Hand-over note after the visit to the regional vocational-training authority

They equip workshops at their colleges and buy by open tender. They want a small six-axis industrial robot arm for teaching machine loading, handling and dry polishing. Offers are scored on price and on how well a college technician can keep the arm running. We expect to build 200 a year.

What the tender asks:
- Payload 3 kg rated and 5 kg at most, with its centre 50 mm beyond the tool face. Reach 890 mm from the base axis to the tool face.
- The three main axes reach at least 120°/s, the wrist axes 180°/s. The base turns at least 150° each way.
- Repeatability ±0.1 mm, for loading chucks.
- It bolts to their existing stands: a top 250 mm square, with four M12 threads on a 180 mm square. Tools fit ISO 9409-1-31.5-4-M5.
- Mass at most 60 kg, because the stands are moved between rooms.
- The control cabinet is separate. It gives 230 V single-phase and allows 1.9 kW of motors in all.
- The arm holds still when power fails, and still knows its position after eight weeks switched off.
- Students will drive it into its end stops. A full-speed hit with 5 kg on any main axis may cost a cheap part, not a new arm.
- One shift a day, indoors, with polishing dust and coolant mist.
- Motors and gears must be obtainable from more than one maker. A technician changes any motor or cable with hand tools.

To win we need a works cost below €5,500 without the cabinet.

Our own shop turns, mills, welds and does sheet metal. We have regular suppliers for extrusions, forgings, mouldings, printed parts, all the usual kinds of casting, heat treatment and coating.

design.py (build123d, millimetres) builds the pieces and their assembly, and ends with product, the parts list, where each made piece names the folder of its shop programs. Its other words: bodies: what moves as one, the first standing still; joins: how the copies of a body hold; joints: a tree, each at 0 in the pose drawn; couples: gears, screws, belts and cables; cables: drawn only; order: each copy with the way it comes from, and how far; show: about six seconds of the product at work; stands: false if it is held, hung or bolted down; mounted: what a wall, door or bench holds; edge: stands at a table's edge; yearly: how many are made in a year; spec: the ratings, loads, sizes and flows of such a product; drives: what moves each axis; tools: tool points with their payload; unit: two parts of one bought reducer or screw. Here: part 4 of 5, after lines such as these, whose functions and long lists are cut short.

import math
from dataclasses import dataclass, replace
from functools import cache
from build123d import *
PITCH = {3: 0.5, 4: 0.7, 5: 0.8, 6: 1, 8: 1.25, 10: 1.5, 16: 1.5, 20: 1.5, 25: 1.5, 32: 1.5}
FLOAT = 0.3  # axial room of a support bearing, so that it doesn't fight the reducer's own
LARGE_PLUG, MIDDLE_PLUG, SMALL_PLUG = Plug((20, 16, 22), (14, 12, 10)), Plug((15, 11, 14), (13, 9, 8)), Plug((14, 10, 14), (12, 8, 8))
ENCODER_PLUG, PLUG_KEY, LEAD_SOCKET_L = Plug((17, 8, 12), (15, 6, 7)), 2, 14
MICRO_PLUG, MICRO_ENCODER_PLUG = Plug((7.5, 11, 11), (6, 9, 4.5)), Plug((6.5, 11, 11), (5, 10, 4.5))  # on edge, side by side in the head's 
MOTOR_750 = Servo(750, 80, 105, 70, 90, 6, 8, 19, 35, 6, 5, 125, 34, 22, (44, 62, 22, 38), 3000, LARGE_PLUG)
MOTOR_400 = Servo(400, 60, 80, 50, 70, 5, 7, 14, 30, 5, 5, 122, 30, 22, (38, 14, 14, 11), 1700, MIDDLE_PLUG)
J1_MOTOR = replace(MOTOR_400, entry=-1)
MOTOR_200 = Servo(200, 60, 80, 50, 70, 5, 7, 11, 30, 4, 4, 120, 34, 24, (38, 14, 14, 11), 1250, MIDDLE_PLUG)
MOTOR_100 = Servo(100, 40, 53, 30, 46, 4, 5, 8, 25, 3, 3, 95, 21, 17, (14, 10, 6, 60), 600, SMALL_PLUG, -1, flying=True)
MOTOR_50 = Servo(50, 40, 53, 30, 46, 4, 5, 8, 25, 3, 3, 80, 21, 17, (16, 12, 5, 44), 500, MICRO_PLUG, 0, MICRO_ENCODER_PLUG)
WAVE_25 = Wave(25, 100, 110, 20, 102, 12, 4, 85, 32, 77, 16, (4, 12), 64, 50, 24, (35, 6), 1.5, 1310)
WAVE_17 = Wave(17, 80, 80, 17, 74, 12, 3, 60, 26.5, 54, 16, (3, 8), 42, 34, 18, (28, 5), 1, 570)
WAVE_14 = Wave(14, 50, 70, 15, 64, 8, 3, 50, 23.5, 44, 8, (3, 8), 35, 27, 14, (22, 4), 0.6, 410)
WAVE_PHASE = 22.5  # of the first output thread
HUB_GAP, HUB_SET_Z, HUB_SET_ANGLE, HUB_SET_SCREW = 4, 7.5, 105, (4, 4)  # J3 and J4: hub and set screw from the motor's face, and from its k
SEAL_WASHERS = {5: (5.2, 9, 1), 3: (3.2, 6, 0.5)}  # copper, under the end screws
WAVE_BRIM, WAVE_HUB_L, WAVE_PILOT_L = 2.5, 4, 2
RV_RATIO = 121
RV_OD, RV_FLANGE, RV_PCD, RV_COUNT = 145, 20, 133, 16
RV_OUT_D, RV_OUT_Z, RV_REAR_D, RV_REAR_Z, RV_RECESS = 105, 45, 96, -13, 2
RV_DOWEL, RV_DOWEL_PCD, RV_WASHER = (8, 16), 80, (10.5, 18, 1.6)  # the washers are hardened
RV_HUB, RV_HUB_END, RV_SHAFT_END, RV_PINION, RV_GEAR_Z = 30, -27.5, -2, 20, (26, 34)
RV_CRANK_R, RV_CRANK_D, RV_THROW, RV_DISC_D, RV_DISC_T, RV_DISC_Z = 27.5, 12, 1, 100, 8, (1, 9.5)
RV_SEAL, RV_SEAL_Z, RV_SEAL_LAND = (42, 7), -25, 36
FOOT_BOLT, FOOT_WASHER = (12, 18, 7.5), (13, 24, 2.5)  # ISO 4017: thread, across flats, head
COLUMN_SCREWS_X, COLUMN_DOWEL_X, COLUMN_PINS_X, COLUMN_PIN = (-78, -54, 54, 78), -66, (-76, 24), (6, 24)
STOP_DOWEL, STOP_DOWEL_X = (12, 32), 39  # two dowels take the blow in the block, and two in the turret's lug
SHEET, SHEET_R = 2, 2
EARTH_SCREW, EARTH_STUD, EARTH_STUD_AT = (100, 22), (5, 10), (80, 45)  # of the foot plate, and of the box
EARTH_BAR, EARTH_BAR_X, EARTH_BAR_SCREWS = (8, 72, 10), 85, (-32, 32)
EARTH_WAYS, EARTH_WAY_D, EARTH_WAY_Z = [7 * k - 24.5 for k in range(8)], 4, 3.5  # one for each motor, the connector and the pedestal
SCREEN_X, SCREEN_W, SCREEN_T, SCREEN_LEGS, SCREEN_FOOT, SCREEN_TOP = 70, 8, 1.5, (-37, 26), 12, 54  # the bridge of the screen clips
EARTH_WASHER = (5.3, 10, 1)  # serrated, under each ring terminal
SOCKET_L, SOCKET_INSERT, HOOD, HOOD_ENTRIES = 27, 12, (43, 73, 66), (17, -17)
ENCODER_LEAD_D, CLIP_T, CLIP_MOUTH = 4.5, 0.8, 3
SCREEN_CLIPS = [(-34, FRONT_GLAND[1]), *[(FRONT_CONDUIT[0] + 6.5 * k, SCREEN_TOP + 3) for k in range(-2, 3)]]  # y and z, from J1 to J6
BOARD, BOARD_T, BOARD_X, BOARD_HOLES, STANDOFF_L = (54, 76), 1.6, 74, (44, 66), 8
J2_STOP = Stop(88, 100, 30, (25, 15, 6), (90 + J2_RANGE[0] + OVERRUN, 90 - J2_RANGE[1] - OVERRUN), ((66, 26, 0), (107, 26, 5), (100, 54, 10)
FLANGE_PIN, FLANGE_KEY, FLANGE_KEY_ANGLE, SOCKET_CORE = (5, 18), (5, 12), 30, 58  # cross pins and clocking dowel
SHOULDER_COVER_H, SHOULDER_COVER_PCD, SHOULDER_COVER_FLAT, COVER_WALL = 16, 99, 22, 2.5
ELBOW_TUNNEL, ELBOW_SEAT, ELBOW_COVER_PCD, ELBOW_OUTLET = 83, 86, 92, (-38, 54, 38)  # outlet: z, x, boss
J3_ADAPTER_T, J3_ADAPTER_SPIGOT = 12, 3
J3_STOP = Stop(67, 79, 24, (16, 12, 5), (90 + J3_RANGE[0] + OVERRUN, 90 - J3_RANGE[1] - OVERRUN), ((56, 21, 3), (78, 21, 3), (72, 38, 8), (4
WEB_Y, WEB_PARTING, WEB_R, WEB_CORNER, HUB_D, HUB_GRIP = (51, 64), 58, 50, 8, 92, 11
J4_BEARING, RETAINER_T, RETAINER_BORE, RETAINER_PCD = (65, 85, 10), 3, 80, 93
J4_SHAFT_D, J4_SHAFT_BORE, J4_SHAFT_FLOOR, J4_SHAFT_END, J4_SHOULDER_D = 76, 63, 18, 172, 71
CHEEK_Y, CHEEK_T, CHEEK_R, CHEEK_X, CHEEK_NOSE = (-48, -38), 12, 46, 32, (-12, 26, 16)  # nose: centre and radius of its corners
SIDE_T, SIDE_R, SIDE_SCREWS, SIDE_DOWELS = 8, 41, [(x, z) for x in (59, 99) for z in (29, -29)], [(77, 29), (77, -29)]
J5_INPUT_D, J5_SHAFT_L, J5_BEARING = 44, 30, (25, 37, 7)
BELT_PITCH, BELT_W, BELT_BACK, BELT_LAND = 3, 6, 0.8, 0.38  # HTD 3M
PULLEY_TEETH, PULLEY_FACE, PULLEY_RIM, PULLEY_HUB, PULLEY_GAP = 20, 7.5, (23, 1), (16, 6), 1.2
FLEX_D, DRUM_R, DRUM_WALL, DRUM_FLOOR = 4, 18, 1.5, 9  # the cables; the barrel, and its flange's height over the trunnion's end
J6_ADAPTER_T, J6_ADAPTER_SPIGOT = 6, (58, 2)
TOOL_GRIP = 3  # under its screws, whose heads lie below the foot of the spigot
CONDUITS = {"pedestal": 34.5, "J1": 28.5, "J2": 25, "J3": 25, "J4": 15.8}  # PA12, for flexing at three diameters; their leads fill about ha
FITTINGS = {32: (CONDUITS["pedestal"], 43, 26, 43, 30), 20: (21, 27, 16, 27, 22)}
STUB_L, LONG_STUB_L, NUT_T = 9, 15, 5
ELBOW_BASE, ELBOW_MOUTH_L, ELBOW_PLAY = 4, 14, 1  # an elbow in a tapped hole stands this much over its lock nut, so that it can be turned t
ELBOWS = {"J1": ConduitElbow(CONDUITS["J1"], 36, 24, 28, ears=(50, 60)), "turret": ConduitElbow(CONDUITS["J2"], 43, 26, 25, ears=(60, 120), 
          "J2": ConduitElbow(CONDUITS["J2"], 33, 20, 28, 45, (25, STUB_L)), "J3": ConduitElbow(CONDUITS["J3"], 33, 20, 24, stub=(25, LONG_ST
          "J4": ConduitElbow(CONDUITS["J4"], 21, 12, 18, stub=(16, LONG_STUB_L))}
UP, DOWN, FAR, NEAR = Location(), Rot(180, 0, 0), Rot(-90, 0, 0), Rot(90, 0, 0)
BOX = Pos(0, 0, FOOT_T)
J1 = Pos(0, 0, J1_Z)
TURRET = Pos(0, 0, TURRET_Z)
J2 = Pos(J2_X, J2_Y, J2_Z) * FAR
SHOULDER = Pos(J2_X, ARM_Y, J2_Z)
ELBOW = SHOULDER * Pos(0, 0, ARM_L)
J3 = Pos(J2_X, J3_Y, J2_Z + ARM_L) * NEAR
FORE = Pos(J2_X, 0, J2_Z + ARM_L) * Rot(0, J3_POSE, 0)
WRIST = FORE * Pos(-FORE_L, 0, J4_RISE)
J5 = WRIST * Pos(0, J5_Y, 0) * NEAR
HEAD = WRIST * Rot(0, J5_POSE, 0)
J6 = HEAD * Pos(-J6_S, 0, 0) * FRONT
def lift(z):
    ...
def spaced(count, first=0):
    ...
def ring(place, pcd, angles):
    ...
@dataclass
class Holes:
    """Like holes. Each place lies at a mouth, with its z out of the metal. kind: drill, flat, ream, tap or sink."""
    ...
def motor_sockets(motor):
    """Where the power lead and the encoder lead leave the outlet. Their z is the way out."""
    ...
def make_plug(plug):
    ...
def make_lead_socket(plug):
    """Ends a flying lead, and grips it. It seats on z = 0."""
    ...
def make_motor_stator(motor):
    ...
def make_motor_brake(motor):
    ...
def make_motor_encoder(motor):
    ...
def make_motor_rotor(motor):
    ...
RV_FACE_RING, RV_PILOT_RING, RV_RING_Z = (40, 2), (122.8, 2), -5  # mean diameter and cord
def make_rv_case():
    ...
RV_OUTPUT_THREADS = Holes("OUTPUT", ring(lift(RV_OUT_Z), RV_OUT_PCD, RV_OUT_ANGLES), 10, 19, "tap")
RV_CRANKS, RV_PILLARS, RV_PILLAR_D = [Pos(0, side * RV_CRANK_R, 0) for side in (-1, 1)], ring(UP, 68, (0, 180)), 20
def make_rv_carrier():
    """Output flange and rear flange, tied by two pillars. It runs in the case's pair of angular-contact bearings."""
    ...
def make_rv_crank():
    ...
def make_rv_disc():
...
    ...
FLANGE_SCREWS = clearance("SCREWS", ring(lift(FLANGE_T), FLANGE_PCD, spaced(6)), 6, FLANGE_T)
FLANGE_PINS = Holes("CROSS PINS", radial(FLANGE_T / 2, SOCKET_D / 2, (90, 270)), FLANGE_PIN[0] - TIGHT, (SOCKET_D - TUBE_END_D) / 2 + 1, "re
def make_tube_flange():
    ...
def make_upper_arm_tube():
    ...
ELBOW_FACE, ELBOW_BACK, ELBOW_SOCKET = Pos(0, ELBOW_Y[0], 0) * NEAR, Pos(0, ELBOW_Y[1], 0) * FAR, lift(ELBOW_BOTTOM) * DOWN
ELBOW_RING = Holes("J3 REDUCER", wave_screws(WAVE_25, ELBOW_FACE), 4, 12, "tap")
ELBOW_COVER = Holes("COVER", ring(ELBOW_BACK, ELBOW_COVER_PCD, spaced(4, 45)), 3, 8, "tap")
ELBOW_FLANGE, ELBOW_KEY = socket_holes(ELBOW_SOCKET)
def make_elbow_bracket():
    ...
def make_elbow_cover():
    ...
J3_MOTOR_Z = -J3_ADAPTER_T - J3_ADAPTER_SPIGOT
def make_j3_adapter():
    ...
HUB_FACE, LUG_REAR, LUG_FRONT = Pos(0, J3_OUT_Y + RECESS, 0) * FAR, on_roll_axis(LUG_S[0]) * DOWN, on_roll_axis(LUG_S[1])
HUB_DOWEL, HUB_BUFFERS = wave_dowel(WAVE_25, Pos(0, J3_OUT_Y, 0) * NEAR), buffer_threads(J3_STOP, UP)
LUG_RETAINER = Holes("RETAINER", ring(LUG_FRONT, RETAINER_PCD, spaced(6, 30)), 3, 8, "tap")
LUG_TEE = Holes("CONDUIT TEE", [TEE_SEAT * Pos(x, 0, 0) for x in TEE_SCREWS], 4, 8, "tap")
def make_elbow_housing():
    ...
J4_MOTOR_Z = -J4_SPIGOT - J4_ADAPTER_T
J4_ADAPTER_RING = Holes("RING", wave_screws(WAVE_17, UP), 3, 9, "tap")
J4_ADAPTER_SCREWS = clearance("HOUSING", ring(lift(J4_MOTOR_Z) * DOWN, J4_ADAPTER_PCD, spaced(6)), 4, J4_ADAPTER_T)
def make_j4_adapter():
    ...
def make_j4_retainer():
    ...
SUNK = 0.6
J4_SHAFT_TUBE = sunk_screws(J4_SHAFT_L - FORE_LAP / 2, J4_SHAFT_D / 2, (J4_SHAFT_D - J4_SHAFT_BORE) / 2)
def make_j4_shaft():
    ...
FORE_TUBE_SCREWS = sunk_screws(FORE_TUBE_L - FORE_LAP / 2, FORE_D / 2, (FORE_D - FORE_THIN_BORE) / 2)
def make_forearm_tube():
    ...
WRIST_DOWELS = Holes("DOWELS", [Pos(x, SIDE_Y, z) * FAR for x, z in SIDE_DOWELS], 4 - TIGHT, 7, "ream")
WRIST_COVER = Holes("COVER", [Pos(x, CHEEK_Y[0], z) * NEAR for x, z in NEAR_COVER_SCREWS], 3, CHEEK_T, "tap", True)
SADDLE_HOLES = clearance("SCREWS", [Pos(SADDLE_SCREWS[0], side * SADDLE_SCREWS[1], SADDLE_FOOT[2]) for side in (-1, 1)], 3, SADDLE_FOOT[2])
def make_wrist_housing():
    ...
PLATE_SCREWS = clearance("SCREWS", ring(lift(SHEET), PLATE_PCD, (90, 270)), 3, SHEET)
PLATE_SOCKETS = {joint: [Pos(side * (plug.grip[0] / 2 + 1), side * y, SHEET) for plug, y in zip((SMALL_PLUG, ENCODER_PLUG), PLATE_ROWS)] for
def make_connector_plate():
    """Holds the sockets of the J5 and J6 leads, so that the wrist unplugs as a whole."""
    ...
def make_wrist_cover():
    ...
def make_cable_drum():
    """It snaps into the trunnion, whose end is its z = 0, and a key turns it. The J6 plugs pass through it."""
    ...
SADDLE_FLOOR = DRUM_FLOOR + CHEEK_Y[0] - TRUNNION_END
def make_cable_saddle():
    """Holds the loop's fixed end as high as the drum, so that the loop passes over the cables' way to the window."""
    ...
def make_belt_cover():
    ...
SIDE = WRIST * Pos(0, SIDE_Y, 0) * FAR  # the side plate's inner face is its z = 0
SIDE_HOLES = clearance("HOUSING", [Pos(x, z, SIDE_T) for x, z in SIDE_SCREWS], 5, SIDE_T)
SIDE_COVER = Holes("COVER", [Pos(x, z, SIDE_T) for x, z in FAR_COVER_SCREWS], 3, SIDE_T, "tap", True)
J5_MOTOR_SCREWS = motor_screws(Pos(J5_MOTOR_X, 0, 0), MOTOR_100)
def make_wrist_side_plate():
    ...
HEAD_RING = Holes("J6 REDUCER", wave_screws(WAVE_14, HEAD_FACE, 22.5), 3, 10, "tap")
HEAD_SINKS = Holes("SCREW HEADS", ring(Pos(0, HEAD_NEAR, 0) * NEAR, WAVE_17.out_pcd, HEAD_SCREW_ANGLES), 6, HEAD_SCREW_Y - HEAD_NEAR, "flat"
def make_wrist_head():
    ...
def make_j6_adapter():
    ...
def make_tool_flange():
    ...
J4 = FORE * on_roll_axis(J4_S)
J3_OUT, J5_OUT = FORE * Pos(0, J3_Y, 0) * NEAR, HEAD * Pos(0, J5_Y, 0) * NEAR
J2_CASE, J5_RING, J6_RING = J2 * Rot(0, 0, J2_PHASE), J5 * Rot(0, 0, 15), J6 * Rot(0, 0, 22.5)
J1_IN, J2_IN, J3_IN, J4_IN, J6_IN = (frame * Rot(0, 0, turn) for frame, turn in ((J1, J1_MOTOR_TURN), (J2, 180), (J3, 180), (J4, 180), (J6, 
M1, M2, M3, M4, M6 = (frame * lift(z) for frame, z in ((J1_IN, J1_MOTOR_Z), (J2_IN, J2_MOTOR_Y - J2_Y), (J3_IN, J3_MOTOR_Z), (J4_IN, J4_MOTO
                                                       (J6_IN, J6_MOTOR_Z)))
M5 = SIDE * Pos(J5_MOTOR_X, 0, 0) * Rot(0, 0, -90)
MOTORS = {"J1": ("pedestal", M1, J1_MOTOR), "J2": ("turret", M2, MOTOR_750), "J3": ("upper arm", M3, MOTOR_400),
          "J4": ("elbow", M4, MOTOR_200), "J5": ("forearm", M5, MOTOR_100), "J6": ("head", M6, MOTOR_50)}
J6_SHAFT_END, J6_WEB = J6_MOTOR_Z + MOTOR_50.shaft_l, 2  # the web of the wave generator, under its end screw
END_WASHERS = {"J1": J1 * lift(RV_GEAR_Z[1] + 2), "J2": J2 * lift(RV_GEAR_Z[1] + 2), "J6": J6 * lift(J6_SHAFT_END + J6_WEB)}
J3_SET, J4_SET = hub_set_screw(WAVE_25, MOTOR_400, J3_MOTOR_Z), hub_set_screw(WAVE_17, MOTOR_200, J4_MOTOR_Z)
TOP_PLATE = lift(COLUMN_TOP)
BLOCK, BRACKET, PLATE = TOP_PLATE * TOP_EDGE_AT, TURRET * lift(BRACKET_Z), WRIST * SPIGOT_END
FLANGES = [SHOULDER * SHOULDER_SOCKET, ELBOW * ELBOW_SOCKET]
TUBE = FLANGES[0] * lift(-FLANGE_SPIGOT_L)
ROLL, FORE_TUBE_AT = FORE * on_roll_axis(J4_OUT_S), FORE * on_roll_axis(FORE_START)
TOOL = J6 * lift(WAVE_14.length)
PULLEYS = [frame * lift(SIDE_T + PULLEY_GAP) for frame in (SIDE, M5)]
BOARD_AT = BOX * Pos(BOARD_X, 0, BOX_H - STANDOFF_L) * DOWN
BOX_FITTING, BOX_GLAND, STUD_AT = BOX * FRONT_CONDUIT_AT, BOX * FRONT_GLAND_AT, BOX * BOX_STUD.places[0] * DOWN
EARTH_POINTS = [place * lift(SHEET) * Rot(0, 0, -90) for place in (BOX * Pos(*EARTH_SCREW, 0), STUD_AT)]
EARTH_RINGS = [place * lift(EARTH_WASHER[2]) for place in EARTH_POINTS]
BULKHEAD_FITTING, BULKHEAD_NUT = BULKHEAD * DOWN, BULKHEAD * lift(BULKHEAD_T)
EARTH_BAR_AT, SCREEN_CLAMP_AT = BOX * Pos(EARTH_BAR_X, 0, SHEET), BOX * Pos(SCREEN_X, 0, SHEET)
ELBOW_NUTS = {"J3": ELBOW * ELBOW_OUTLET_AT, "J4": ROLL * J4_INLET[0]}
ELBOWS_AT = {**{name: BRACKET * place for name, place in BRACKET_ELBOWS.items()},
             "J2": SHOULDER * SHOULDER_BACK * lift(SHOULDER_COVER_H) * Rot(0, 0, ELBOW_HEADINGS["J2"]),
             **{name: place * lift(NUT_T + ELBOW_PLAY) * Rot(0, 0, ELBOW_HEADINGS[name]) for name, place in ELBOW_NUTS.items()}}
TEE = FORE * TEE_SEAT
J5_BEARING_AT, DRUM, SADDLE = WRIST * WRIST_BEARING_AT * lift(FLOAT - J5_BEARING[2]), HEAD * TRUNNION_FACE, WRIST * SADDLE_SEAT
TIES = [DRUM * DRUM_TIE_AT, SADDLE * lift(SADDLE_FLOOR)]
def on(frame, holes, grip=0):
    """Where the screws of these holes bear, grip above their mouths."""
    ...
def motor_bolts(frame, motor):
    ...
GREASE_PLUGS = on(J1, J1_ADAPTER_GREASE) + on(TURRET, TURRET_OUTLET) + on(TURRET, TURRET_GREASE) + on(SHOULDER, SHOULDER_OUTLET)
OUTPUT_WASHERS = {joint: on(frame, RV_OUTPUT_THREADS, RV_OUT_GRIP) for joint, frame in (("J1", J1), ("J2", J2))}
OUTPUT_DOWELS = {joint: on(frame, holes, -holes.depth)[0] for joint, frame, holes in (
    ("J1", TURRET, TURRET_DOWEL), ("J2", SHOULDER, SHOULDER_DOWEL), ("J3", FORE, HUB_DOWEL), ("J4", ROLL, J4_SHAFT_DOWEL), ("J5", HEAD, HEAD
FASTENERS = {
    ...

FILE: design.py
    "J1 output": ("ISO4762 M10x30", "turret", on(UP, OUTPUT_WASHERS["J1"], RV_WASHER[2])),
    "bracket": ("ISO4762 M6x20", "turret", on(BRACKET, BRACKET_HOLES[0])),
    "bracket elbows": ("ISO4762 M4x10", "turret", on(BRACKET, BRACKET_HOLES[1], ELBOW_BASE)),
    "J1 lug": ("ISO4762 M10x30", "turret", on(TURRET, J1_LUG_SCREWS)),
    "J2 case": ("ISO4762 M6x35", "turret", on(TURRET, TURRET_RING, RV_FLANGE)),
    "J2 motor": ("ISO4762 M6x20", "turret", motor_bolts(M2, MOTOR_750)),
    "J2 end": ("ISO4762 M5x50", "J2 input", [END_WASHERS["J2"] * lift(SEAL_WASHERS[5][2])]),
    "J2 output": ("ISO4762 M10x30", "upper arm", on(UP, OUTPUT_WASHERS["J2"], RV_WASHER[2])),
    "shoulder cover": ("ISO4762 M4x12", "upper arm", on(SHOULDER, SHOULDER_COVER, COVER_GRIP)),
    "lower flange": ("ISO4762 M6x20", "upper arm", on(FLANGES[0], FLANGE_SCREWS)),
    "upper flange": ("ISO4762 M6x20", "upper arm", on(FLANGES[1], FLANGE_SCREWS)),
    "elbow cover": ("ISO4762 M3x8", "upper arm", on(ELBOW, ELBOW_COVER, SHEET)),
    "J3 motor": ("ISO4762 M5x16", "upper arm", motor_bolts(M3, MOTOR_400)),
    "J3 ring": ("ISO4762 M4x40", "upper arm", on(ELBOW, ELBOW_RING, J3_ADAPTER_T + WAVE_25.ring_l)),
    "J3 hub": ("ISO4026 M4x4", "J3 input", on(J3_IN, J3_SET, HUB_SET_SCREW[1] - J3_SET.depth)),
    "J3 output": ("ISO4762 M4x20", "elbow", on(J3_OUT, wave_output_threads(WAVE_25), HUB_GRIP)),
    "J4 adapter": ("ISO4762 M4x20", "elbow", on(J4, J4_ADAPTER_SCREWS)),
    "J4 motor": ("ISO4762 M5x16", "elbow", motor_bolts(M4, MOTOR_200)),
    "J4 ring": ("ISO4762 M3x25", "elbow", on(J4, J4_ADAPTER_RING, WAVE_17.ring_l)),
    "retainer": ("ISO4762 M3x10", "elbow", on(FORE, LUG_RETAINER, RETAINER_T)),
    "tee": ("ISO4762 M4x12", "elbow", on(FORE, LUG_TEE, TEE_FOOT[2])),
    "J4 hub": ("ISO4026 M4x4", "J4 input", on(J4_IN, J4_SET, HUB_SET_SCREW[1] - J4_SET.depth)),
    "J4 output": ("ISO4762 M3x25", "forearm", on(ROLL, ring(lift(J4_SHAFT_FLOOR), WAVE_17.out_pcd, spaced(8, WAVE_PHASE)))),
    "tube rear": ("ISO10642 M5x14", "forearm", on(ROLL, J4_SHAFT_TUBE[0], -SUNK - 0.1)),
    "tube front": ("ISO10642 M5x12", "forearm", on(FORE_TUBE_AT, FORE_TUBE_SCREWS[0], -SUNK - 0.1)),
    "side plate": ("ISO4762 M5x16", "forearm", on(SIDE, SIDE_HOLES)),
    "connector plate": ("ISO4762 M3x8", "forearm", on(PLATE, PLATE_SCREWS)),
    "J5 ring": ("ISO4762 M3x30", "forearm", on(J5_RING, wave_screws(WAVE_17, lift(WAVE_17.ring_l)))),
    "J5 motor": ("ISO4026 M4x25", "forearm", on(SIDE, J5_MOTOR_SCREWS, SIDE_T + 7.5)),  # studs: a key holds them from outside while the belt is set
    "wrist cover": ("ISO4762 M3x10", "forearm", on(WRIST, WRIST_COVER, COVER_GRIP)),
    "saddle": ("ISO4762 M3x8", "forearm", on(SADDLE, SADDLE_HOLES)),
    "belt cover": ("ISO4762 M3x10", "forearm", on(SIDE, SIDE_COVER, COVER_GRIP)),
    "J5 input pulley": ("ISO4026 M3x4", "J5 input", on(PULLEYS[0], PULLEY_SCREW)),
    "J5 motor pulley": ("ISO4026 M3x4", "J5 rotor", on(PULLEYS[1], PULLEY_SCREW)),
    "J5 output": ("ISO4762 M3x60", "head", on(HEAD, HEAD_SINKS, -HEAD_SINKS.depth)),
    "J6 motor": ("ISO4762 M4x12", "head", motor_bolts(M6, MOTOR_50)),
    "J6 ring": ("ISO4762 M3x30", "head", on(HEAD, HEAD_RING, J6_ADAPTER_T + WAVE_14.ring_l)),
    "J6 end": ("ISO4762 M3x8", "J6 input", [END_WASHERS["J6"] * lift(SEAL_WASHERS[3][2])]),
    "J6 output": ("ISO4762 M3x10", "flange", on(J6, wave_output_threads(WAVE_14), TOOL_GRIP)),
}


def screws(name):
    return [place * make_screw(name) for part, _, places in FASTENERS.values() if part == name for place in places]


def plug_places(joint):
    """Of the harness's power plug and encoder plug."""
    _, frame, motor = MOTORS[joint]
    return on(PLATE, PLATE_SOCKETS[joint], LEAD_SOCKET_L) if joint in PLATE_SOCKETS else on(frame, motor_sockets(motor))


def wave_seal(wave):
    return make_lip_seal(wave.hub, *wave.seal)


def seal_at(frame, wave):
    return frame * lift(WAVE_PILOT_L - wave.seal[1])


def back_ring_at(frame, wave):
    return frame * lift(0.4 * wave.cord)


def front_ring_at(frame, wave):
    return frame * lift(wave.length - 0.4 * wave.cord)


def disc_places(frame):
    return [frame * Pos(side * RV_THROW, 0, z) for z, side in zip(RV_DISC_Z, (1, -1))]


if __name__ == "__main__":
    tube_flange, column_plate = make_tube_flange(), make_column_plate()
    assembly = Compound(children=[
        UP * make_foot_plate(),  # Foot plate-1
        *[place * make_ring(*FOOT_WASHER) for place in FOOT_HOLES.places],  # Washer M12
        *[place * make_foot_bolt() for place in on(UP, FOOT_HOLES, FOOT_WASHER[2])],  # Foot bolt
        *[place * column_plate for place in COLUMNS],  # Column plate
        TOP_PLATE * make_top_plate(),  # Top plate-1
        BOX * make_connector_box(),  # Connector box-1
        BOX * make_box_front(),  # Box front-1
        BOX * make_box_lid(),  # Box lid-1
        BOX * make_seam_sealant(),  # Seam sealant-1
        BOX * make_lid_gasket(),  # Lid gasket-1
        *[place * DOWN * make_clinch_nut() for holes in (BOX_SOCKET, BOX_LID, FRONT_NUTS) for place in on(BOX, holes, -SHEET)],  # Clinch nut M4
        STUD_AT * make_stud(*EARTH_STUD),  # Earth stud-1
        *[place * make_ring(*EARTH_WASHER) for place in EARTH_POINTS],  # Serrated washer M5
        *[place * make_ring_terminal_terminal() for place in EARTH_RINGS],  # Earth terminal
        *[place * make_ring_terminal_sleeve() for place in EARTH_RINGS],  # Earth terminal sleeve
        EARTH_RINGS[1] * lift(RING_TERMINAL_T) * make_nut(5, 8, 4.7),  # Nut M5-1
        EARTH_BAR_AT * make_earth_bar(),  # Earth bar-1
        SCREEN_CLAMP_AT * make_screen_clamp(),  # Screen clamp-1
        BOARD_AT * make_battery_board(),  # Battery board-1
        *[place * DOWN * make_standoff() for place in on(BOX, LID_STANDOFFS)],  # Standoff
        BOX * SOCKET * make_socket(),  # Connector socket-1
        BOX * SOCKET * lift(SOCKET_L) * make_hood(),  # Connector hood-1
        *[place * make_fitting(32) for place in (BOX_FITTING, BULKHEAD_FITTING)],  # Conduit fitting M32
        BOX_FITTING * lift(-SHEET - NUT_T) * make_nut(32, 38, NUT_T),  # Lock nut M32-1
        BOX_GLAND * make_fitting(20),  # Cable gland M20-1
        BOX_GLAND * lift(-SHEET - NUT_T) * make_nut(20, 26, NUT_T),  # Lock nut M20-1
        UP * make_conduit_bulkhead(),  # Conduit bulkhead-1
        *[place * make_grease_plug() for place in GREASE_PLUGS],  # Grease plug
        *[place * make_dowel(*COLUMN_PIN) for holes in (COLUMN_DOWEL, COLUMN_PINS) for column in COLUMNS for place in on(column, holes, -holes.depth)],  # Dowel 6x24
        BLOCK * make_j1_stop_block(),  # J1 stop block-1
        *[place * make_stop_pad() for place in on(BLOCK, BLOCK_PADS)],  # J1 stop pad
        *[place * make_dowel(*STOP_DOWEL) for frame, holes in ((TOP_PLATE, TOP_STOP_DOWELS), (TURRET, TURRET_LUG_DOWELS)) for place in on(frame, holes, -holes.depth)],  # Dowel 12x32
        J1 * make_j1_adapter(),  # J1 motor adapter-1
        J1 * lift((J1_GROOVE[1] + J1_GROOVE[2]) / 2) * make_o_ring(*J1_ADAPTER_RING),  # J1 adapter O-ring-1
        M1 * make_motor_stator(J1_MOTOR),  # J1 motor stator-1
        M1 * make_motor_brake(J1_MOTOR),  # J1 motor brake-1
        M1 * make_motor_encoder(J1_MOTOR),  # J1 motor encoder-1
        M1 * make_motor_rotor(J1_MOTOR),  # J1 motor rotor-1
        J1 * make_rv_case(),  # J1 reducer case-1
        J1 * make_rv_carrier(),  # J1 reducer carrier-1
        *[place * make_rv_crank() for place in on(J1, RV_CRANKS)],  # J1 reducer crankshaft
        *[place * make_rv_disc() for place in disc_places(J1)],  # J1 reducer cycloid disc
        J1_IN * make_rv_input(MOTOR_400),  # J1 reducer input gear-1
        *[frame * lift(RV_SEAL_Z) * make_lip_seal(RV_HUB, *RV_SEAL) for frame in (J1, J2)],  # Lip seal 30x42
        *[frame * lift(RV_RING_Z) * make_o_ring(*RV_PILOT_RING) for frame in (J1, J2)],  # Cycloidal case O-ring
        *[frame * lift(RV_OUT_Z - 0.4 * RV_FACE_RING[1]) * make_o_ring(*RV_FACE_RING) for frame in (J1, J2)],  # Cycloidal output O-ring
        *[END_WASHERS[joint] * make_ring(*SEAL_WASHERS[5]) for joint in ("J1", "J2")],  # Sealing ring M5
        *[OUTPUT_DOWELS[joint] * make_dowel(*RV_DOWEL) for joint in ("J1", "J2")],  # Dowel 8x16
        *[place * make_ring(*RV_WASHER) for places in OUTPUT_WASHERS.values() for place in places],  # Hardened washer M10
        TURRET * make_turret(),  # Turret-1
        TURRET * make_j1_stop_lug(),  # J1 stop lug-1
        *[place * make_buffer(*J2_STOP.buffer) for place in on(TURRET, TURRET_BUFFERS)],  # J2 buffer
        BRACKET * make_conduit_bracket(),  # Conduit bracket-1
        ELBOWS_AT["turret"] * make_elbow_fitting(ELBOWS["turret"]),  # Turret flanged elbow-1
        ELBOWS_AT["J1"] * make_elbow_fitting(ELBOWS["J1"]),  # J1 flanged elbow-1
        BULKHEAD_NUT * make_conduit_nut(),  # Female conduit fitting M32-1
        M2 * make_motor_stator(MOTOR_750),  # J2 motor stator-1
        M2 * make_motor_brake(MOTOR_750),  # J2 motor brake-1
        M2 * make_motor_encoder(MOTOR_750),  # J2 motor encoder-1
        M2 * make_motor_rotor(MOTOR_750),  # J2 motor rotor-1
        J2_CASE * make_rv_case(),  # J2 reducer case-1
        J2 * make_rv_carrier(),  # J2 reducer carrier-1
        *[place * make_rv_crank() for place in on(J2, RV_CRANKS)],  # J2 reducer crankshaft
        *[place * make_rv_disc() for place in disc_places(J2)],  # J2 reducer cycloid disc
        J2_IN * make_rv_input(MOTOR_750),  # J2 reducer input gear-1
        SHOULDER * make_shoulder_housing(),  # Shoulder housing-1
        SHOULDER * SHOULDER_BACK * make_shoulder_cover(),  # Shoulder cover-1
        ELBOWS_AT["J2"] * make_elbow_fitting(ELBOWS["J2"]),  # Elbow fitting M25-1
        ELBOWS_AT["J2"] * lift(-COVER_WALL - 0.5 - NUT_T) * make_nut(25, 30, NUT_T),  # Lock nut M25-1
        *[place * tube_flange for place in FLANGES],  # Tube flange
        TUBE * make_upper_arm_tube(),  # Upper-arm tube-1
        *[place * make_dowel(*FLANGE_PIN) for frame in FLANGES for place in on(frame, FLANGE_PINS, -FLANGE_PIN[1] - 0.3)],  # Cross pin
        *[on(frame, holes, -holes.depth)[0] * make_dowel(*FLANGE_KEY) for frame, holes in ((SHOULDER, SHOULDER_KEY), (ELBOW, ELBOW_KEY))],  # Dowel 5x12
        ELBOW * make_elbow_bracket(),  # Elbow bracket-1
        ELBOW * ELBOW_BACK * make_elbow_cover(),  # Elbow cover-1
        ELBOWS_AT["J3"] * make_elbow_fitting(ELBOWS["J3"]),  # J3 elbow fitting M25-1
        ELBOW_NUTS["J3"] * make_nut(25, 30, NUT_T),  # Brass lock nut M25-1
        J3 * make_j3_adapter(),  # J3 motor adapter-1
        seal_at(J3, WAVE_25) * wave_seal(WAVE_25),  # J3 lip seal-1
        M3 * make_motor_stator(MOTOR_400),  # J3 motor stator-1
        M3 * make_motor_brake(MOTOR_400),  # J3 motor brake-1
        M3 * make_motor_encoder(MOTOR_400),  # J3 motor encoder-1
        M3 * make_motor_rotor(MOTOR_400),  # J3 motor rotor-1
        J3 * make_wave_ring(WAVE_25),  # J3 crossed roller ring-1
        J3 * make_wave_flexspline(WAVE_25),  # J3 flexspline-1
        J3_OUT * make_wave_output(WAVE_25),  # J3 circular spline-1
        J3_IN * make_blind_generator(WAVE_25, MOTOR_400, J3_MOTOR_Z),  # J3 wave generator-1
        back_ring_at(J3, WAVE_25) * make_o_ring(*wave_rings(WAVE_25)[0]),  # J3 back O-ring-1
        front_ring_at(J3, WAVE_25) * make_o_ring(*wave_rings(WAVE_25)[1]),  # J3 output O-ring-1
        FORE * make_elbow_housing(),  # Elbow housing-1
        *[place * make_buffer(*J3_STOP.buffer) for place in on(FORE, HUB_BUFFERS)],  # J3 buffer
        TEE * make_conduit_tee(),  # Conduit tee-1
        J4 * make_j4_adapter(),  # J4 motor adapter-1
        seal_at(J4, WAVE_17) * wave_seal(WAVE_17),  # J4 lip seal-1
        M4 * make_motor_stator(MOTOR_200),  # J4 motor stator-1
        M4 * make_motor_brake(MOTOR_200),  # J4 motor brake-1
        M4 * make_motor_encoder(MOTOR_200),  # J4 motor encoder-1
        M4 * make_motor_rotor(MOTOR_200),  # J4 motor rotor-1
        J4 * make_wave_ring(WAVE_17),  # J4 crossed roller ring-1
        J4 * make_wave_flexspline(WAVE_17),  # J4 flexspline-1
        J4 * make_wave_output(WAVE_17),  # J4 circular spline-1
        J4_IN * make_blind_generator(WAVE_17, MOTOR_200, J4_MOTOR_Z),  # J4 wave generator-1
        back_ring_at(J4, WAVE_17) * make_o_ring(*wave_rings(WAVE_17)[0]),  # J4 back O-ring-1
        front_ring_at(J4, WAVE_17) * make_o_ring(*wave_rings(WAVE_17)[1]),  # J4 output O-ring-1
        FORE * LUG_FRONT * lift(-J4_BEARING[2] - FLOAT) * make_bearing_ring(J4_BEARING, True),  # J4 bearing outer ring-1
        FORE * LUG_FRONT * lift(-J4_BEARING[2] - FLOAT) * make_bearing_ring(J4_BEARING, False),  # J4 bearing inner ring-1
        FORE * LUG_FRONT * make_j4_retainer(),  # J4 bearing retainer-1
        ROLL * make_j4_shaft(),  # J4 shaft-1
        *[OUTPUT_DOWELS[joint] * make_dowel(*WAVE_17.dowel) for joint in ("J4", "J5", "J6")],  # Dowel 3x8
        ELBOWS_AT["J4"] * make_elbow_fitting(ELBOWS["J4"]),  # Elbow fitting M16-1
        ELBOW_NUTS["J4"] * make_nut(16, 19, NUT_T),  # Brass lock nut M16-1
        FORE_TUBE_AT * make_forearm_tube(),  # Forearm tube-1
        WRIST * make_wrist_housing(),  # Wrist housing-1
        WRIST * Pos(0, CHEEK_Y[0], 0) * NEAR * make_wrist_cover(),  # Wrist cover-1
        J5_BEARING_AT * make_bearing_ring(J5_BEARING, True),  # J5 bearing outer ring-1
        J5_BEARING_AT * make_bearing_ring(J5_BEARING, False),  # J5 bearing inner ring-1
        *[place * make_dowel(4, 12) for place in (*on(WRIST, WRIST_DOWELS, -WRIST_DOWELS.depth), OUTPUT_DOWELS["J3"])],  # Dowel 4x12
        PLATE * make_connector_plate(),  # Connector plate-1
        *[PLATE * power * make_lead_socket(SMALL_PLUG) for power, _ in PLATE_SOCKETS.values()],  # Motor lead socket
        *[PLATE * encoder * make_lead_socket(ENCODER_PLUG) for _, encoder in PLATE_SOCKETS.values()],  # Encoder lead socket
        SIDE * make_wrist_side_plate(),  # Wrist side plate-1
        SIDE * lift(SIDE_T) * make_belt_cover(),  # Belt cover-1
        M5 * make_motor_stator(MOTOR_100),  # J5 motor stator-1
        M5 * make_motor_brake(MOTOR_100),  # J5 motor brake-1
        M5 * make_motor_encoder(MOTOR_100),  # J5 motor encoder-1
        M5 * make_motor_rotor(MOTOR_100),  # J5 motor rotor-1
        *[place * make_ring(4.3, 9, 0.8) for place in on(SIDE, J5_MOTOR_SCREWS, SIDE_T)],  # Washer M4
        *[place * make_nut(4, 7, 3.2) for z in (SIDE_T + 0.8, -MOTOR_100.flange - 3.2) for place in on(SIDE, J5_MOTOR_SCREWS, z)],  # Nut M4
        *[place * make_pulley() for place in PULLEYS],  # J5 pulley
        PULLEYS[0] * lift(PULLEY_RIM[1] + (PULLEY_FACE - BELT_W) / 2) * make_belt(),  # J5 belt-1
        J5_RING * make_wave_ring(WAVE_17),  # J5 crossed roller ring-1
        J5_RING * make_wave_flexspline(WAVE_17),  # J5 flexspline-1
        J5_RING * make_j5_input_bearing(),  # J5 input bearing-1
        J5_OUT * make_wave_output(WAVE_17),  # J5 circular spline-1
        J5 * make_j5_input_shaft(),  # J5 wave generator-1
        back_ring_at(J5, WAVE_17) * make_o_ring(*wave_rings(WAVE_17)[0]),  # J5 back O-ring-1
        front_ring_at(J5, WAVE_17) * make_o_ring(*wave_rings(WAVE_17)[1]),  # J5 output O-ring-1
        HEAD * make_wrist_head(),  # Wrist head-1
        DRUM * make_cable_drum(),  # Cable drum-1
        SADDLE * make_cable_saddle(),  # Cable saddle-1
        *[place * make_cable_tie() for place in TIES],  # Cable tie
        J6 * make_j6_adapter(),  # J6 motor adapter-1
        seal_at(J6, WAVE_14) * wave_seal(WAVE_14),  # J6 lip seal-1
        M6 * make_motor_stator(MOTOR_50),  # J6 motor stator-1
        M6 * make_motor_brake(MOTOR_50),  # J6 motor brake-1
        M6 * make_motor_encoder(MOTOR_50),  # J6 motor encoder-1
        M6 * make_motor_rotor(MOTOR_50),  # J6 motor rotor-1
        J6_RING * make_wave_ring(WAVE_14),  # J6 crossed roller ring-1
        J6_RING * make_wave_flexspline(WAVE_14),  # J6 flexspline-1
        J6 * make_wave_output(WAVE_14),  # J6 circular spline-1
        J6_IN * make_wave_generator(WAVE_14, MOTOR_50, J6_SHAFT_END, J6_WEB),  # J6 wave generator-1

        END_WASHERS["J6"] * make_ring(*SEAL_WASHERS[3]),  # Sealing ring M3-1
        back_ring_at(J6, WAVE_14) * make_o_ring(*wave_rings(WAVE_14)[0]),  # J6 back O-ring-1
        front_ring_at(J6, WAVE_14) * make_o_ring(*wave_rings(WAVE_14)[1]),  # J6 output O-ring-1
        TOOL * make_tool_flange(),  # Tool flange-1
        plug_places("J2")[0] * make_plug(LARGE_PLUG),  # Large motor plug-1
        *[plug_places(joint)[0] * make_plug(MIDDLE_PLUG) for joint in ("J1", "J3", "J4")],  # Motor plug
        *[plug_places(joint)[0] * make_plug(SMALL_PLUG) for joint in ("J5", "J6")],  # Small motor plug
        *[plug_places(joint)[1] * make_plug(ENCODER_PLUG) for joint in MOTORS],  # Encoder plug
        M6 * motor_sockets(MOTOR_50)[0] * make_plug(MICRO_PLUG),  # Micro motor plug-1
        M6 * motor_sockets(MOTOR_50)[1] * make_plug(MICRO_ENCODER_PLUG),  # Micro encoder plug-1
        *screws("ISO4762 M3x6"),  # Screw M3x6
        *screws("ISO4762 M3x8"),  # Screw M3x8
        *screws("ISO4762 M3x10"),  # Screw M3x10
        *screws("ISO4762 M3x25"),  # Screw M3x25
        *screws("ISO4762 M3x30"),  # Screw M3x30
        *screws("ISO4762 M3x60"),  # Screw M3x60
        *screws("ISO4762 M4x8"),  # Screw M4x8
        *screws("ISO4762 M4x10"),  # Screw M4x10
        *screws("ISO4762 M4x12"),  # Screw M4x12
        *screws("ISO4762 M4x20"),  # Screw M4x20
        *screws("ISO4762 M4x40"),  # Screw M4x40
        *screws("ISO4762 M5x10"),  # Screw M5x10
        *screws("ISO4762 M5x12"),  # Screw M5x12
        *screws("ISO4762 M5x16"),  # Screw M5x16
        *screws("ISO4762 M5x50"),  # Screw M5x50
        *screws("ISO4762 M6x20"),  # Screw M6x20
        *screws("ISO4762 M6x35"),  # Screw M6x35
        *screws("ISO4762 M8x45"),  # Screw M8x45
        *screws("ISO4762 M10x30"),  # Screw M10x30
        *screws("ISO10642 M5x12"),  # Countersunk screw M5x12
        *screws("ISO10642 M5x14"),  # Countersunk screw M5x14
        *screws("ISO4026 M3x4"),  # Set screw M3x4
        *screws("ISO4026 M4x4"),  # Set screw M4x4
        *screws("ISO4026 M4x25"),  # Set screw M4x25
    ])


# ======== conduits and cables. A route is a list of stations: body, point, heading

def way(body, frame, *stations):
    """Stations given as (x, y, z, heading) in frame."""
    plane = Plane(frame)
    return [(body, plane.from_local_coords(tuple(at)), (plane.from_local_coords(heading) - plane.origin).normalized()) for *at, heading in stations]


def backward(route):
    return [(body, at, -heading) for body, at, heading in route[::-1]]


def through_elbow(body, name):
    """From its seat to just inside its mouth."""
    frame = ELBOWS_AT[name]
    return way(body, frame, (0, 0, ELBOW_BASE, PZ)) + way(body, frame * elbow_outlet(ELBOWS[name]), (0, 0, 0, PZ), (0, 0, ELBOW_MOUTH_L - 4, PZ))


def in_fitting(body, frame, thread, heading):
    """Just inside the mouth of a straight fitting."""
    return way(body, frame, (0, 0, FITTINGS[thread][4] - 4, heading))


def cable(name, d, finish, route):
    return {"name": name, "d": d, "finish": finish,
            "through": [[body, [round(v, 2) for v in at], [round(v, 3) for v in heading]] for body, at, heading in route]}


PY, PZ, NX, NY, NZ = (0, 1, 0), (0, 0, 1), (-1, 0, 0), (0, -1, 0), (0, 0, -1)
INSERT = BOX * SOCKET * lift(-SOCKET_INSERT)  # the contacts' face inside the box; its y is up

# the conduits, each from fitting to fitting
RISER = [*in_fitting("pedestal", BOX_FITTING, 32, PZ),
         *way("pedestal", UP, (-83, -19, 86, (-0.8, -0.4, 0.1)), (-174, -47, 159, (-0.1, 0.1, 0.8)), (-86, 1, 215, (1, 0.3, -0.7))),
         *in_fitting("pedestal", BULKHEAD_FITTING, 32, NZ)]
# each loop flexes at three diameters or more through its joint's whole range: J1 is 920 long, J2 600, J3 410 and J4 390.
# Both ends of the J1 loop point away from the pedestal, so that it swings round box
J1_LOOP = [*in_fitting("pedestal", BULKHEAD_NUT, 32, PZ),
           *way("turret", UP, (167, 207, 127, (0.9, 1, -0.5)), (241, 280, 84, (1, 0.8, -0.6)), (391, 230, 243, (-1, -0.8, 0.8)), (313, 166, 282, (-1, -0.9, 0.4))),
           *backward(through_elbow("turret", "J1"))[:1]]
J2_LOOP = [*through_elbow("turret", "turret")[-1:], *way("turret", UP, (157, 207, 349, (0.3, 1, -0.2)), (171, 275, 334, (0.1, 1, -0.3))),
           *way("upper arm", UP, (-9, 328, 360, (-0.4, -1, 0.5))), *backward(through_elbow("upper arm", "J2"))[:1]]
J3_LOOP = [*through_elbow("upper arm", "J3")[-1:],
           *way("upper arm", ELBOW, (115, -61, 47, (0.7, -1, 0.3)), (138, -150, 15, (-0.3, -0.9, -1)), (65, -197, -26, (-0.9, -0.2, 0.1))),
           *way("elbow", TEE * TEE_AXIS, (TEE_L - 4, 0, 0, NX))]
J4_LOOP = [*way("elbow", TEE * TEE_OUTLET, (0, 0, TEE_BRANCH_L - 8, PZ)), *way("elbow", FORE, (-115, -139, -12, (-0.7, -1, -0.1)), (-208, -186, -17, (-1, 0.1, 0))),
           *way("forearm", FORE, (-207, -67, 19, (1, 0.1, 0))), *backward(through_elbow("forearm", "J4"))[:1]]

# the harness's middle, in stretches that end where a joint's leads leave it
# It is drawn in as the links go on, with its contacts crimped; the plugs' housings are clipped over them afterwards
HARNESS = {
    "J2": [*way("pedestal", BOX_FITTING, (0, 0, 0, PZ)), *RISER, *J1_LOOP, *backward(through_elbow("turret", "J1"))[1:]],
    "J3": [*through_elbow("turret", "turret")[1:2], *J2_LOOP, *backward(through_elbow("upper arm", "J2"))[1:],
           *way("upper arm", SHOULDER, (0, 36, 0, NY), (0, 0, 36, PZ)), *way("upper arm", ELBOW, (0, 0, -140, PZ))],
    "J4": [*way("upper arm", ELBOW, (4, 0, ELBOW_OUTLET[0] - 30, PZ), (31, 0, ELBOW_OUTLET[0] - 2, (1, 0, 0.15))), *through_elbow("upper arm", "J3")[:2], *J3_LOOP],
    "J5": [*way("elbow", TEE * TEE_OUTLET, (0, 0, 13, PZ)), *J4_LOOP, *backward(through_elbow("forearm", "J4"))[1:],
           *way("forearm", ELBOWS_AT["J4"], (0, 0, -LONG_STUB_L, NZ))]}
LEAD_D = {joint: (power, ENCODER_LEAD_D) for joint, power in zip(MOTORS, (6.5, 7.5, 6.5, 6, 4.5, 4.5))}  # power with earth and brake, and encoder; thin-wall ETFE cores
BUNDLE = [("J2", 1), ("J3", 1), ("J4", 1), ("J5", 1), ("J6", 1), ("J6", 0), ("J4", 0), ("J5", 0), ("J3", 0), ("J2", 0)]  # in turn; the encoder leads enter the box on top


def lane(joint, k, stretch):
    """Where lead k of a joint lies in the bundle: on a ring, or in its middle if it is the thickest of more than six."""
    leads = [lead for lead in BUNDLE if lead[0] >= stretch]
    around = leads[:-1] if len(leads) > 6 else leads
    if (joint, k) not in around:
        return Vector()
    pitch = (max(LEAD_D[name][n] for name, n in around) + ENCODER_LEAD_D) / 2 + 0.1
    return Vector(pitch / 2 / math.sin(math.pi / len(around)), 0).rotate(Axis.Z, 10 - 360 * (around.index((joint, k)) - around.index(("J6", 1))) / len(around))


def in_clip(joint):
    """Where an encoder lead passes its screen clip, on its way from the connector."""
    return way("pedestal", BOX, *[(SCREEN_X + side * SCREEN_W / 2, *SCREEN_CLIPS[list(MOTORS).index(joint)], NX) for side in (1, -1)])


def in_harness(joint, k):
    """A lead's way from the connector or its screen clip to where it leaves the bundle, which it follows without twist."""
    across, before, first = Vector(PY), Vector(NX), lane(joint, k, "J2")
    route = in_clip(joint) if k else way("pedestal", INSERT, (4 + first.X, first.Y - 11, 0, NZ)) + way("pedestal", BOX, (SCREEN_X, first.X, 47.5 + first.Y, (-1, 0.65, 0.1)))
    for stretch in (name for name in HARNESS if name <= joint):
        u, v, _ = lane(joint, k, stretch)
        for body, at, heading in HARNESS[stretch]:
            across -= (before + heading) * (across.dot(heading) / (1 + before.dot(heading)))
            route.append((body, at + across * u + across.cross(heading) * v, heading))
            before = heading
    return route


def into_plug(joint, k):
    body, _, motor = MOTORS[joint]
    body, power = ("forearm", SMALL_PLUG) if joint in PLATE_SOCKETS else (body, motor.plug)
    return way(body, plug_places(joint)[k], (0, 0, (power, ENCODER_PLUG)[k].grip[2] - 0.5, NZ))


def motor_lead(joint, k):
    """k is 0 for the power and brake lead, and 1 for the encoder lead."""
    side = 1 - 2 * k
    if joint == "J1":
        return [*(in_clip(joint) if k else way("pedestal", INSERT, (-12, -20, 0, NZ))),
                *way("pedestal", BOX_GLAND, (-3 * side, 0, 0, PZ), (-3 * side, 0, FITTINGS[20][4], PZ)), *into_plug(joint, k)]
    if joint == "J2":
        rest = [*way("turret", ELBOWS_AT["turret"] * BRANCH, (3.3 * side, 0, 18, PZ), (3.3 * side, 0, BRANCH_L, PZ)),
                *way("turret", TURRET, (36, 10 + 5 * side, 130, (-0.5, 0.05, 1)), (-29 - 8 * side, 11 + 8 * side, 164, NX))]
    elif joint == "J3":
        rest = way("upper arm", ELBOW, (-9 * side, -6, -70, PZ), (-9 * side, 26, -36, PY))
    elif joint == "J4":
        rest = [*way("elbow", TEE * TEE_BRANCH, (-2, -3 * side, 18, (-0.15, 0, 1)), (-2, -3 * side, TEE_BRANCH_L, (0.15, 0, 1))),
                *way("elbow", FORE, (-67, -63 + 3 * side, -62, (1, 0.6, 0)), (-5, -20 + 5 * side, -28, (1, 0.5, 0.4)))]
    else:  # a bow in the J4 shaft lets the wrist draw off far enough to be unplugged
        y = (ENCODER_LEAD_D + 0.5) * (2 * k - 0.5) * (1 if joint == "J5" else -1)
        rest = way("forearm", ROLL * Rot(0, 0, 180), (-6, y, 35, (0.3, 0, -1)), (16, y, 22, (1, 0, 0.35)), (18, y, 60, (-0.9, 0, 1)))
    return [*in_harness(joint, k), *rest, *into_plug(joint, k)]


def into_socket(joint, k):
    return way("forearm", PLATE * PLATE_SOCKETS[joint][k], (0, 0, 0.5 - SHEET, PZ))


def flying_lead(k):
    """From the J5 motor to its socket. It goes into the tunnel ahead of the outlet, and is drawn out through the neck."""
    outlet = way("forearm", M5 * motor_sockets(MOTOR_100)[k], (0, 0, -0.5, PZ), (0, -15, 14.5, NY))
    return [*outlet, *into_socket("J5", k)]


def on_drum(*stations):
    """Stations given as radius, angle and height, and how much they head outward and upward as they run clockwise."""
    return [way("head", DRUM * Rot(0, 0, angle), (r, 0, z, (out, -1, up)))[0] for r, angle, z, out, up in stations]


CHEEK = WRIST * Pos(0, CHEEK_Y[0], 0) * NEAR
DRUM_WAYS = [[(7, 212, 1, 0.9, 1), (13, 130, 13.4, 0.15, 0.35), (14.4, 50, 15.2, 0, -0.1)], [(6.3, 68, 1, 0.6, 2.1), (10, 15, 8.6, 0.6, 0.5), (17.1, -40, 11, 0.45, 0)]]
FLEX_LOOP = [(-23, 2, (-0.1, 1, 0)), (5, 38, (1, 0.2, 0)), (52, 13, (0.35, -1, 0))]  # 190 from tie to tie, at R 16 or more through the range of J5
FLEX_WAYS = [[(21, -34, 8, (-1, 0.4, -0.7)), (23.5, -5, 2, (1, 0.5, 0)), (50, 2.5, 2, (0.8, 0.1, -0.2)), (76.5, 2.5, -7.5, (0.8, 0, -0.2)),
              (101.5, 1, -18.5, (0.9, -0.3, -1)), (121.5, -3.5, -37.5, (1, -0.2, -0.4))],
             [(22, -31.5, 4, (-1, 1, -0.5)), (25.5, -9, 2.5, (0.9, 0.5, 0)), (49.5, -2, 2, (1, 0.1, -0.2)), (77.5, -2.5, -7.5, (1.1, 0, -0.1)),
              (99.5, -2, -20.5, (0.5, 0.1, -1)), (120.5, 3, -38.5, (1.2, 0.2, -0.2))]]  # at rest: round the saddle, through the window and past the J5 motor


def flex_cable(k):
    """From its plug on the J6 motor, round the drum and through the loop, to its socket. It is changed without the motor."""
    level = FLEX_D * (1.5 - k)
    plug = way("head", M6 * motor_sockets(MOTOR_50)[k], (0, 0, MICRO_PLUG.grip[2] - 0.5, PZ))
    loop = [*way("head", TIES[0], (0, 0, level, NY)), *way("forearm", CHEEK, *[(u, v, SADDLE_FLOOR + level, heading) for u, v, heading in FLEX_LOOP]),
            *way("forearm", TIES[1], (0, 0, level, NY), (0, -3, level, NY))]
    return [*plug, *on_drum(*DRUM_WAYS[k]), *loop, *way("forearm", CHEEK, *FLEX_WAYS[k]), *into_socket("J6", k)]


def encoder_cores(joint):
    """The screen ends in its clip, and the twisted cores go on out of it to their contacts."""
    k = list(MOTORS).index(joint)
    return [*way("pedestal", INSERT, (-15 + 6 * k, 8 if k else -12, 0, NZ)), *motor_lead(joint, 1)[:3]]


def battery_lead(k):
    x, y = BOARD_PLUGS[k]
    slack = way("pedestal", BOX * Pos(BOARD_X + x - 2.2 * k, 0, 0), (0, 48, 56, NZ), (0, 37, 43, NY), (-1, 25, 60, (0, -0.4, 1)))  # lets the lid lift off
    return [*way("pedestal", BOARD_AT, (x, y, BOARD_T + 7, PZ)), *slack, *way("pedestal", INSERT, (15 - 3 * k, 15, 0, PZ))]


EARTHED = ["J1", "connector", "pedestal", "J3", "J5", "J2", "J4", "J6"]  # the earth bar's ways, in turn


def into_bar(name, side=1):
    """Into a way of the earth bar, from its front or from its rear."""
    y = EARTH_WAYS[EARTHED.index(name)]
    return way("pedestal", EARTH_BAR_AT, *[(side * x, y, EARTH_WAY_Z, (side, 0, 0)) for x in (-EARTH_BAR[0] / 2, 2)])


def into_ring(terminal):
    return way("pedestal", terminal, (RING_TERMINAL_F + RING_TERMINAL_H, 0, RING_TERMINAL_BARREL / 2, NX), (RING_TERMINAL_F + RING_TERMINAL_BARRELL / 2, 0, RING_TERMINAL_BARREL / 2, NX))


def earth_core(joint):
    """It leaves a motor's power lead where that enters the box."""
    _, at, _ = motor_lead(joint, 0)[1 if joint == "J1" else 2]
    return [*way("pedestal", Pos(at), (STUB_L + 2, 0, 0, (1, 0, -1))), *into_bar(joint)]


# the connector has an earth screw at each end
EARTH_LEADS = {"connector": [*way("pedestal", INSERT, (-3.5, -26, 0, NZ), (-3.5, -26, -17, NZ)), *into_bar("connector")],
               "pedestal": [*backward(into_bar("pedestal", -1)), *into_ring(EARTH_RINGS[0])],
               "box": [*way("pedestal", INSERT, (-13, 26, 0, NZ)), *way("pedestal", BOX, (83, -42, 82, (-0.3, -1, -0.4))), *into_ring(EARTH_RINGS[1])]}
LEAD_KINDS = [("motor power, earth and brake", "black rubber"), ("encoder", "#3a3e46 rubber")]
HOSE_ENDS = [[(300, -14, -45, NZ), (285, -14, -189, (-0.2, 0, -1))], [(272, 8, -45, (-0.15, 0.1, -1)), (225, 20, -185, (-0.4, 0, -1))]]
CABLES = [
    cable("Pedestal conduit", CONDUITS["pedestal"], "#6c6e74 plastic", RISER), cable("J1 conduit", CONDUITS["J1"], "#2a2a2e plastic", J1_LOOP),
    cable("J2 conduit", CONDUITS["J2"], "#2a2a2e plastic", J2_LOOP), cable("J3 conduit", CONDUITS["J3"], "#b0b2b8 plastic", J3_LOOP),
    cable("J4 conduit", CONDUITS["J4"], "#b0b2b8 plastic", J4_LOOP),
    *[cable(f"{name} hose to the cabinet", 23, "black rubber", way("pedestal", BOX * SOCKET, (0, y, SOCKET_L + HOOD[2] + 12, PZ)) + way("pedestal", UP, *ends))
      for name, y, ends in zip(("Power", "Encoder"), HOOD_ENTRIES, HOSE_ENDS)],
    *[cable(f"{joint} {name} lead", LEAD_D[joint][k], finish, motor_lead(joint, k)) for k, (name, finish) in enumerate(LEAD_KINDS) for joint in LEAD_D],
    *[cable(f"J5 {name} flying lead", LEAD_D["J5"][k], finish, flying_lead(k)) for k, (name, finish) in enumerate(LEAD_KINDS)],
    *[cable(f"J6 {name} high-flex cable", FLEX_D, finish, flex_cable(k)) for k, (name, finish) in enumerate(LEAD_KINDS)],
    *[cable(f"{joint} encoder cores", 2.5, "#3a3e46 plastic", encoder_cores(joint)) for joint in MOTORS],
    *[cable(f"{joint} motor earth core", 1.5, "#7fa82a plastic", earth_core(joint)) for joint in MOTORS],
    *[cable(f"J{k + 1} back-up battery lead", 2, "red plastic", battery_lead(k)) for k in range(len(BOARD_PLUGS))],
    *[cable(f"Earth lead of the {name}", 3, "#7fa82a plastic", route) for name, route in EARTH_LEADS.items()],
]

# ======== the product

ORANGE, BLACK, GREY, BRIGHT = "#f04812 paint", "#1b1b1f paint", "#a9abb4 paint", "aluminium"
STEEL, SHEET_STEEL, BAR, CAST = "mild steel S235", "steel DC01", "aluminium 6061-T6", "aluminium A356"  # the castings are hardened to T6
SCREW_KINDS = {"ISO4762": "Screw", "ISO10642": "Countersunk screw", "ISO4026": "Set screw"}


def screw_piece(name):
    standard, size = name.split()
    return f"{SCREW_KINDS[standard]} {size}"


def copies(piece, count=1):
    return [f"{piece}-{k + 1}" for k in range(count)]


def one(*pieces):
    return [f"{piece}-1" for piece in pieces]


def fasteners(tag):
    """The copies' names of one line of FASTENERS."""
    name, before = FASTENERS[tag][0], list(FASTENERS.values())[:list(FASTENERS).index(tag)]
    first = sum(len(places) for part, _, places in before if part == name)
    return copies(screw_piece(name), first + len(FASTENERS[tag][2]))[first:]


def xyz(vector):
    return [round(v, 5) for v in vector]


def z_of(frame):
    return xyz(Plane(frame).z_dir)


def bought(name, material, finish, grams, **more):
    return {"bought": name, "material": material, "finish": finish, "grams": grams, **more}


def female(holes):
    return [{"male": False, "d": holes.d, "pitch": holes.pitch, "from": xyz(place.position), "to": xyz((place * lift(-holes.depth)).position)}
            for place in holes.places]


def male(d, pitch, length):
    return [{"male": True, "d": d, "pitch": pitch, "from": [0, 0, 0], "to": [0, 0, -length]}]


def fitting(name, thread, grams, finish="#8c8e94 plastic", stub=STUB_L):
    return bought(name, "PA6", finish, grams, threads=male(thread, PITCH[thread], stub))


def lock_nut(name, thread, high, grams, finish="#8c8e94 plastic", material="PA6"):
    return bought(name, material, finish, grams, threads=female(Holes("", [lift(high)], thread, high, "tap")))


def servo_pieces(joint, motor):
    name = f"AC servo motor {motor.watts} W 230 V 3000 rpm, {motor.frame} frame, with 24 V brake and 17-bit multi-turn encoder"
    end = Holes("", [lift(motor.shaft_l)], motor.end_screw, 3 * motor.end_screw, "tap")
    return {f"{joint} motor stator": bought(name, "aluminium, laminated steel and copper", "#141418 paint", round(0.5 * motor.grams), inside="copper"),
            f"{joint} motor brake": bought(name, "steel", "#1a1a1e paint", round(0.22 * motor.grams)),
            f"{joint} motor encoder": bought(name, "PBT-GF30", "#141418 plastic", round(0.06 * motor.grams)),
            f"{joint} motor rotor": bought(name, "steel with neodymium magnets", "bright steel", round(0.22 * motor.grams), threads=female(end))}


def cycloidal_pieces(joint):
    name = f"two-stage cycloidal reducer, size 20E, {RV_RATIO} to 1, 167 N m, with main bearings"
    return {f"{joint} reducer case": bought(name, "alloy steel", "blackened steel", 1650),
            f"{joint} reducer carrier": bought(name, "alloy steel", "grey steel", 1950, threads=female(RV_OUTPUT_THREADS)),
            f"{joint} reducer crankshaft": bought(name, "alloy steel", "bright steel", 105),
            f"{joint} reducer cycloid disc": bought(name, "bearing steel", "bright steel", 360),
            f"{joint} reducer input gear": bought(name, "case-hardened steel", "bright steel", 170)}


def wave_pieces(joint, wave, rated, kind="hat unit", hub=None):
    name = f"strain wave reducer, {kind} {wave.size}, {wave.ratio} to 1, {rated} N m, with crossed roller bearing"
    pieces = {f"{joint} crossed roller ring": bought(name, "bearing steel", "grey steel", round(0.35 * wave.grams)),
              f"{joint} flexspline": bought(name, "alloy steel", "bright steel", round(0.13 * wave.grams)),
              f"{joint} circular spline": bought(name, "bearing steel", "bright steel", round(0.38 * wave.grams), threads=female(wave_output_threads(wave))),
              f"{joint} wave generator": bought(name, "bearing steel", "bright steel", round(0.14 * wave.grams), **({"threads": female(hub)} if hub else {})),
              f"{joint} back O-ring": o_ring(*wave_rings(wave)[0]), f"{joint} output O-ring": o_ring(*wave_rings(wave)[1])}
    if joint == "J5":
        return pieces | {"J5 input bearing": bought(name, "aluminium with steel bearings", "aluminium", 140)}
    return pieces | {f"{joint} lip seal": lip_seal(wave.hub, *wave.seal)}


def o_ring(mean, cord):
    return {"bought": f"ORING {mean - cord:g}x{cord:g}", "material": "rubber NBR", "finish": "black rubber"}


def lip_seal(shaft, od, width):
    return bought(f"rotary shaft seal {shaft} x {od} x {width}", "rubber FKM", "#5a3524 rubber", round(od * width / 30))


def stop_buffer(d, length, thread):
    return bought(f"stop buffer {d} x {length}, polyurethane 95 Shore A, with M{thread} stud", "polyurethane rubber on a steel disc", "#222222 rubber",
                  round(d * d * length / 600), threads=male(thread, PITCH[thread], 2 * thread))


def ball_bearing(joint, name, grams):
    return {f"{joint} bearing {part} ring": bought(name, "bearing steel", "bright steel", round(share * grams))
            for part, share in (("outer", 0.65), ("inner", 0.35))}


RING_TERMINAL = "crimp ring terminal M5, blue, 1.5-2.5 mm2"
SMALL_RATING, ENCODER_RATING = "6 poles at 4 pitch, 250 V 5 A", "10 poles at 3 pitch, 32 V 2 A"
CONNECTOR = "heavy-duty connector size 10B, 20 contacts of 250 V 16 A and 36 of 32 V 4 A, with earth contact"
MADE = {
    "Foot plate": (STEEL, BLACK), "Column plate": (STEEL, BLACK), "Top plate": (STEEL, BLACK), "Connector box": (SHEET_STEEL, "#38383e paint"),
    "Box front": (SHEET_STEEL, "#38383e paint"), "Box lid": (SHEET_STEEL, "#38383e paint"),
    "Battery board": ("FR4", "green"), "J1 motor adapter": (BAR, "black anodised aluminium"), "Turret": (CAST, ORANGE), "Conduit bracket": (STEEL, BLACK),
    "J1 stop block": ("structural steel S355", BLACK),
    "Shoulder housing": (CAST, ORANGE), "Shoulder cover": ("PA12", ORANGE), "Tube flange": (BAR, GREY), "Upper-arm tube": (BAR, GREY),
    "Elbow bracket": (CAST, ORANGE),
    "Elbow cover": ("aluminium 5052-H32", BLACK), "J3 motor adapter": (BAR, ORANGE), "Elbow housing": (CAST, ORANGE), "J4 motor adapter": (BAR, ORANGE),
    "J4 bearing retainer": ("stainless steel 304", "stainless steel"),
    "J4 shaft": (BAR, "#6b6d78 anodised aluminium"), "Forearm tube": (BAR, GREY), "Wrist housing": (CAST, ORANGE), "Wrist cover": ("PA12", ORANGE),
    "Wrist side plate": (BAR, BRIGHT), "Belt cover": ("PA12", "#3a3a3e paint"),
    "Wrist head": (BAR, BRIGHT), "J6 motor adapter": (BAR, BRIGHT), "Tool flange": ("steel C45", "nickel"),
    "Conduit bulkhead": (STEEL, BLACK), "Connector plate": ("aluminium 5052-H32", BRIGHT),
    "J1 stop lug": ("alloy steel 42CrMo4", "blackened steel"), "Cable drum": ("PA12", "#d8d8d4 plastic"), "Cable saddle": ("PA12", "#d8d8d4 plastic"),
}
PIECES = {
    **{name: {"folder": name.lower().replace(" ", "_").replace("-", "_"), "material": material, "finish": finish} for name, (material, finish) in MADE.items()},
    **{name: piece for joint, (_, _, servo) in MOTORS.items() for name, piece in servo_pieces(joint, servo).items()},
    **{name: bought(f"keyed latching cable plug with strain relief, {rating}", "PBT-GF30", "#141418 plastic", grams)
       for name, rating, grams in (("Large motor plug", "6 poles at 4.6 pitch, 250 V 16 A", 12), ("Motor plug", "6 poles at 4.2 pitch, 250 V 10 A", 5),
                                   ("Small motor plug", SMALL_RATING, 4), ("Encoder plug", ENCODER_RATING, 3),
                                   ("Micro motor plug", "6 poles at 2.5 pitch, 250 V 4 A", 1.5), ("Micro encoder plug", "8 poles at 2 pitch, 32 V 1 A", 1.5))},
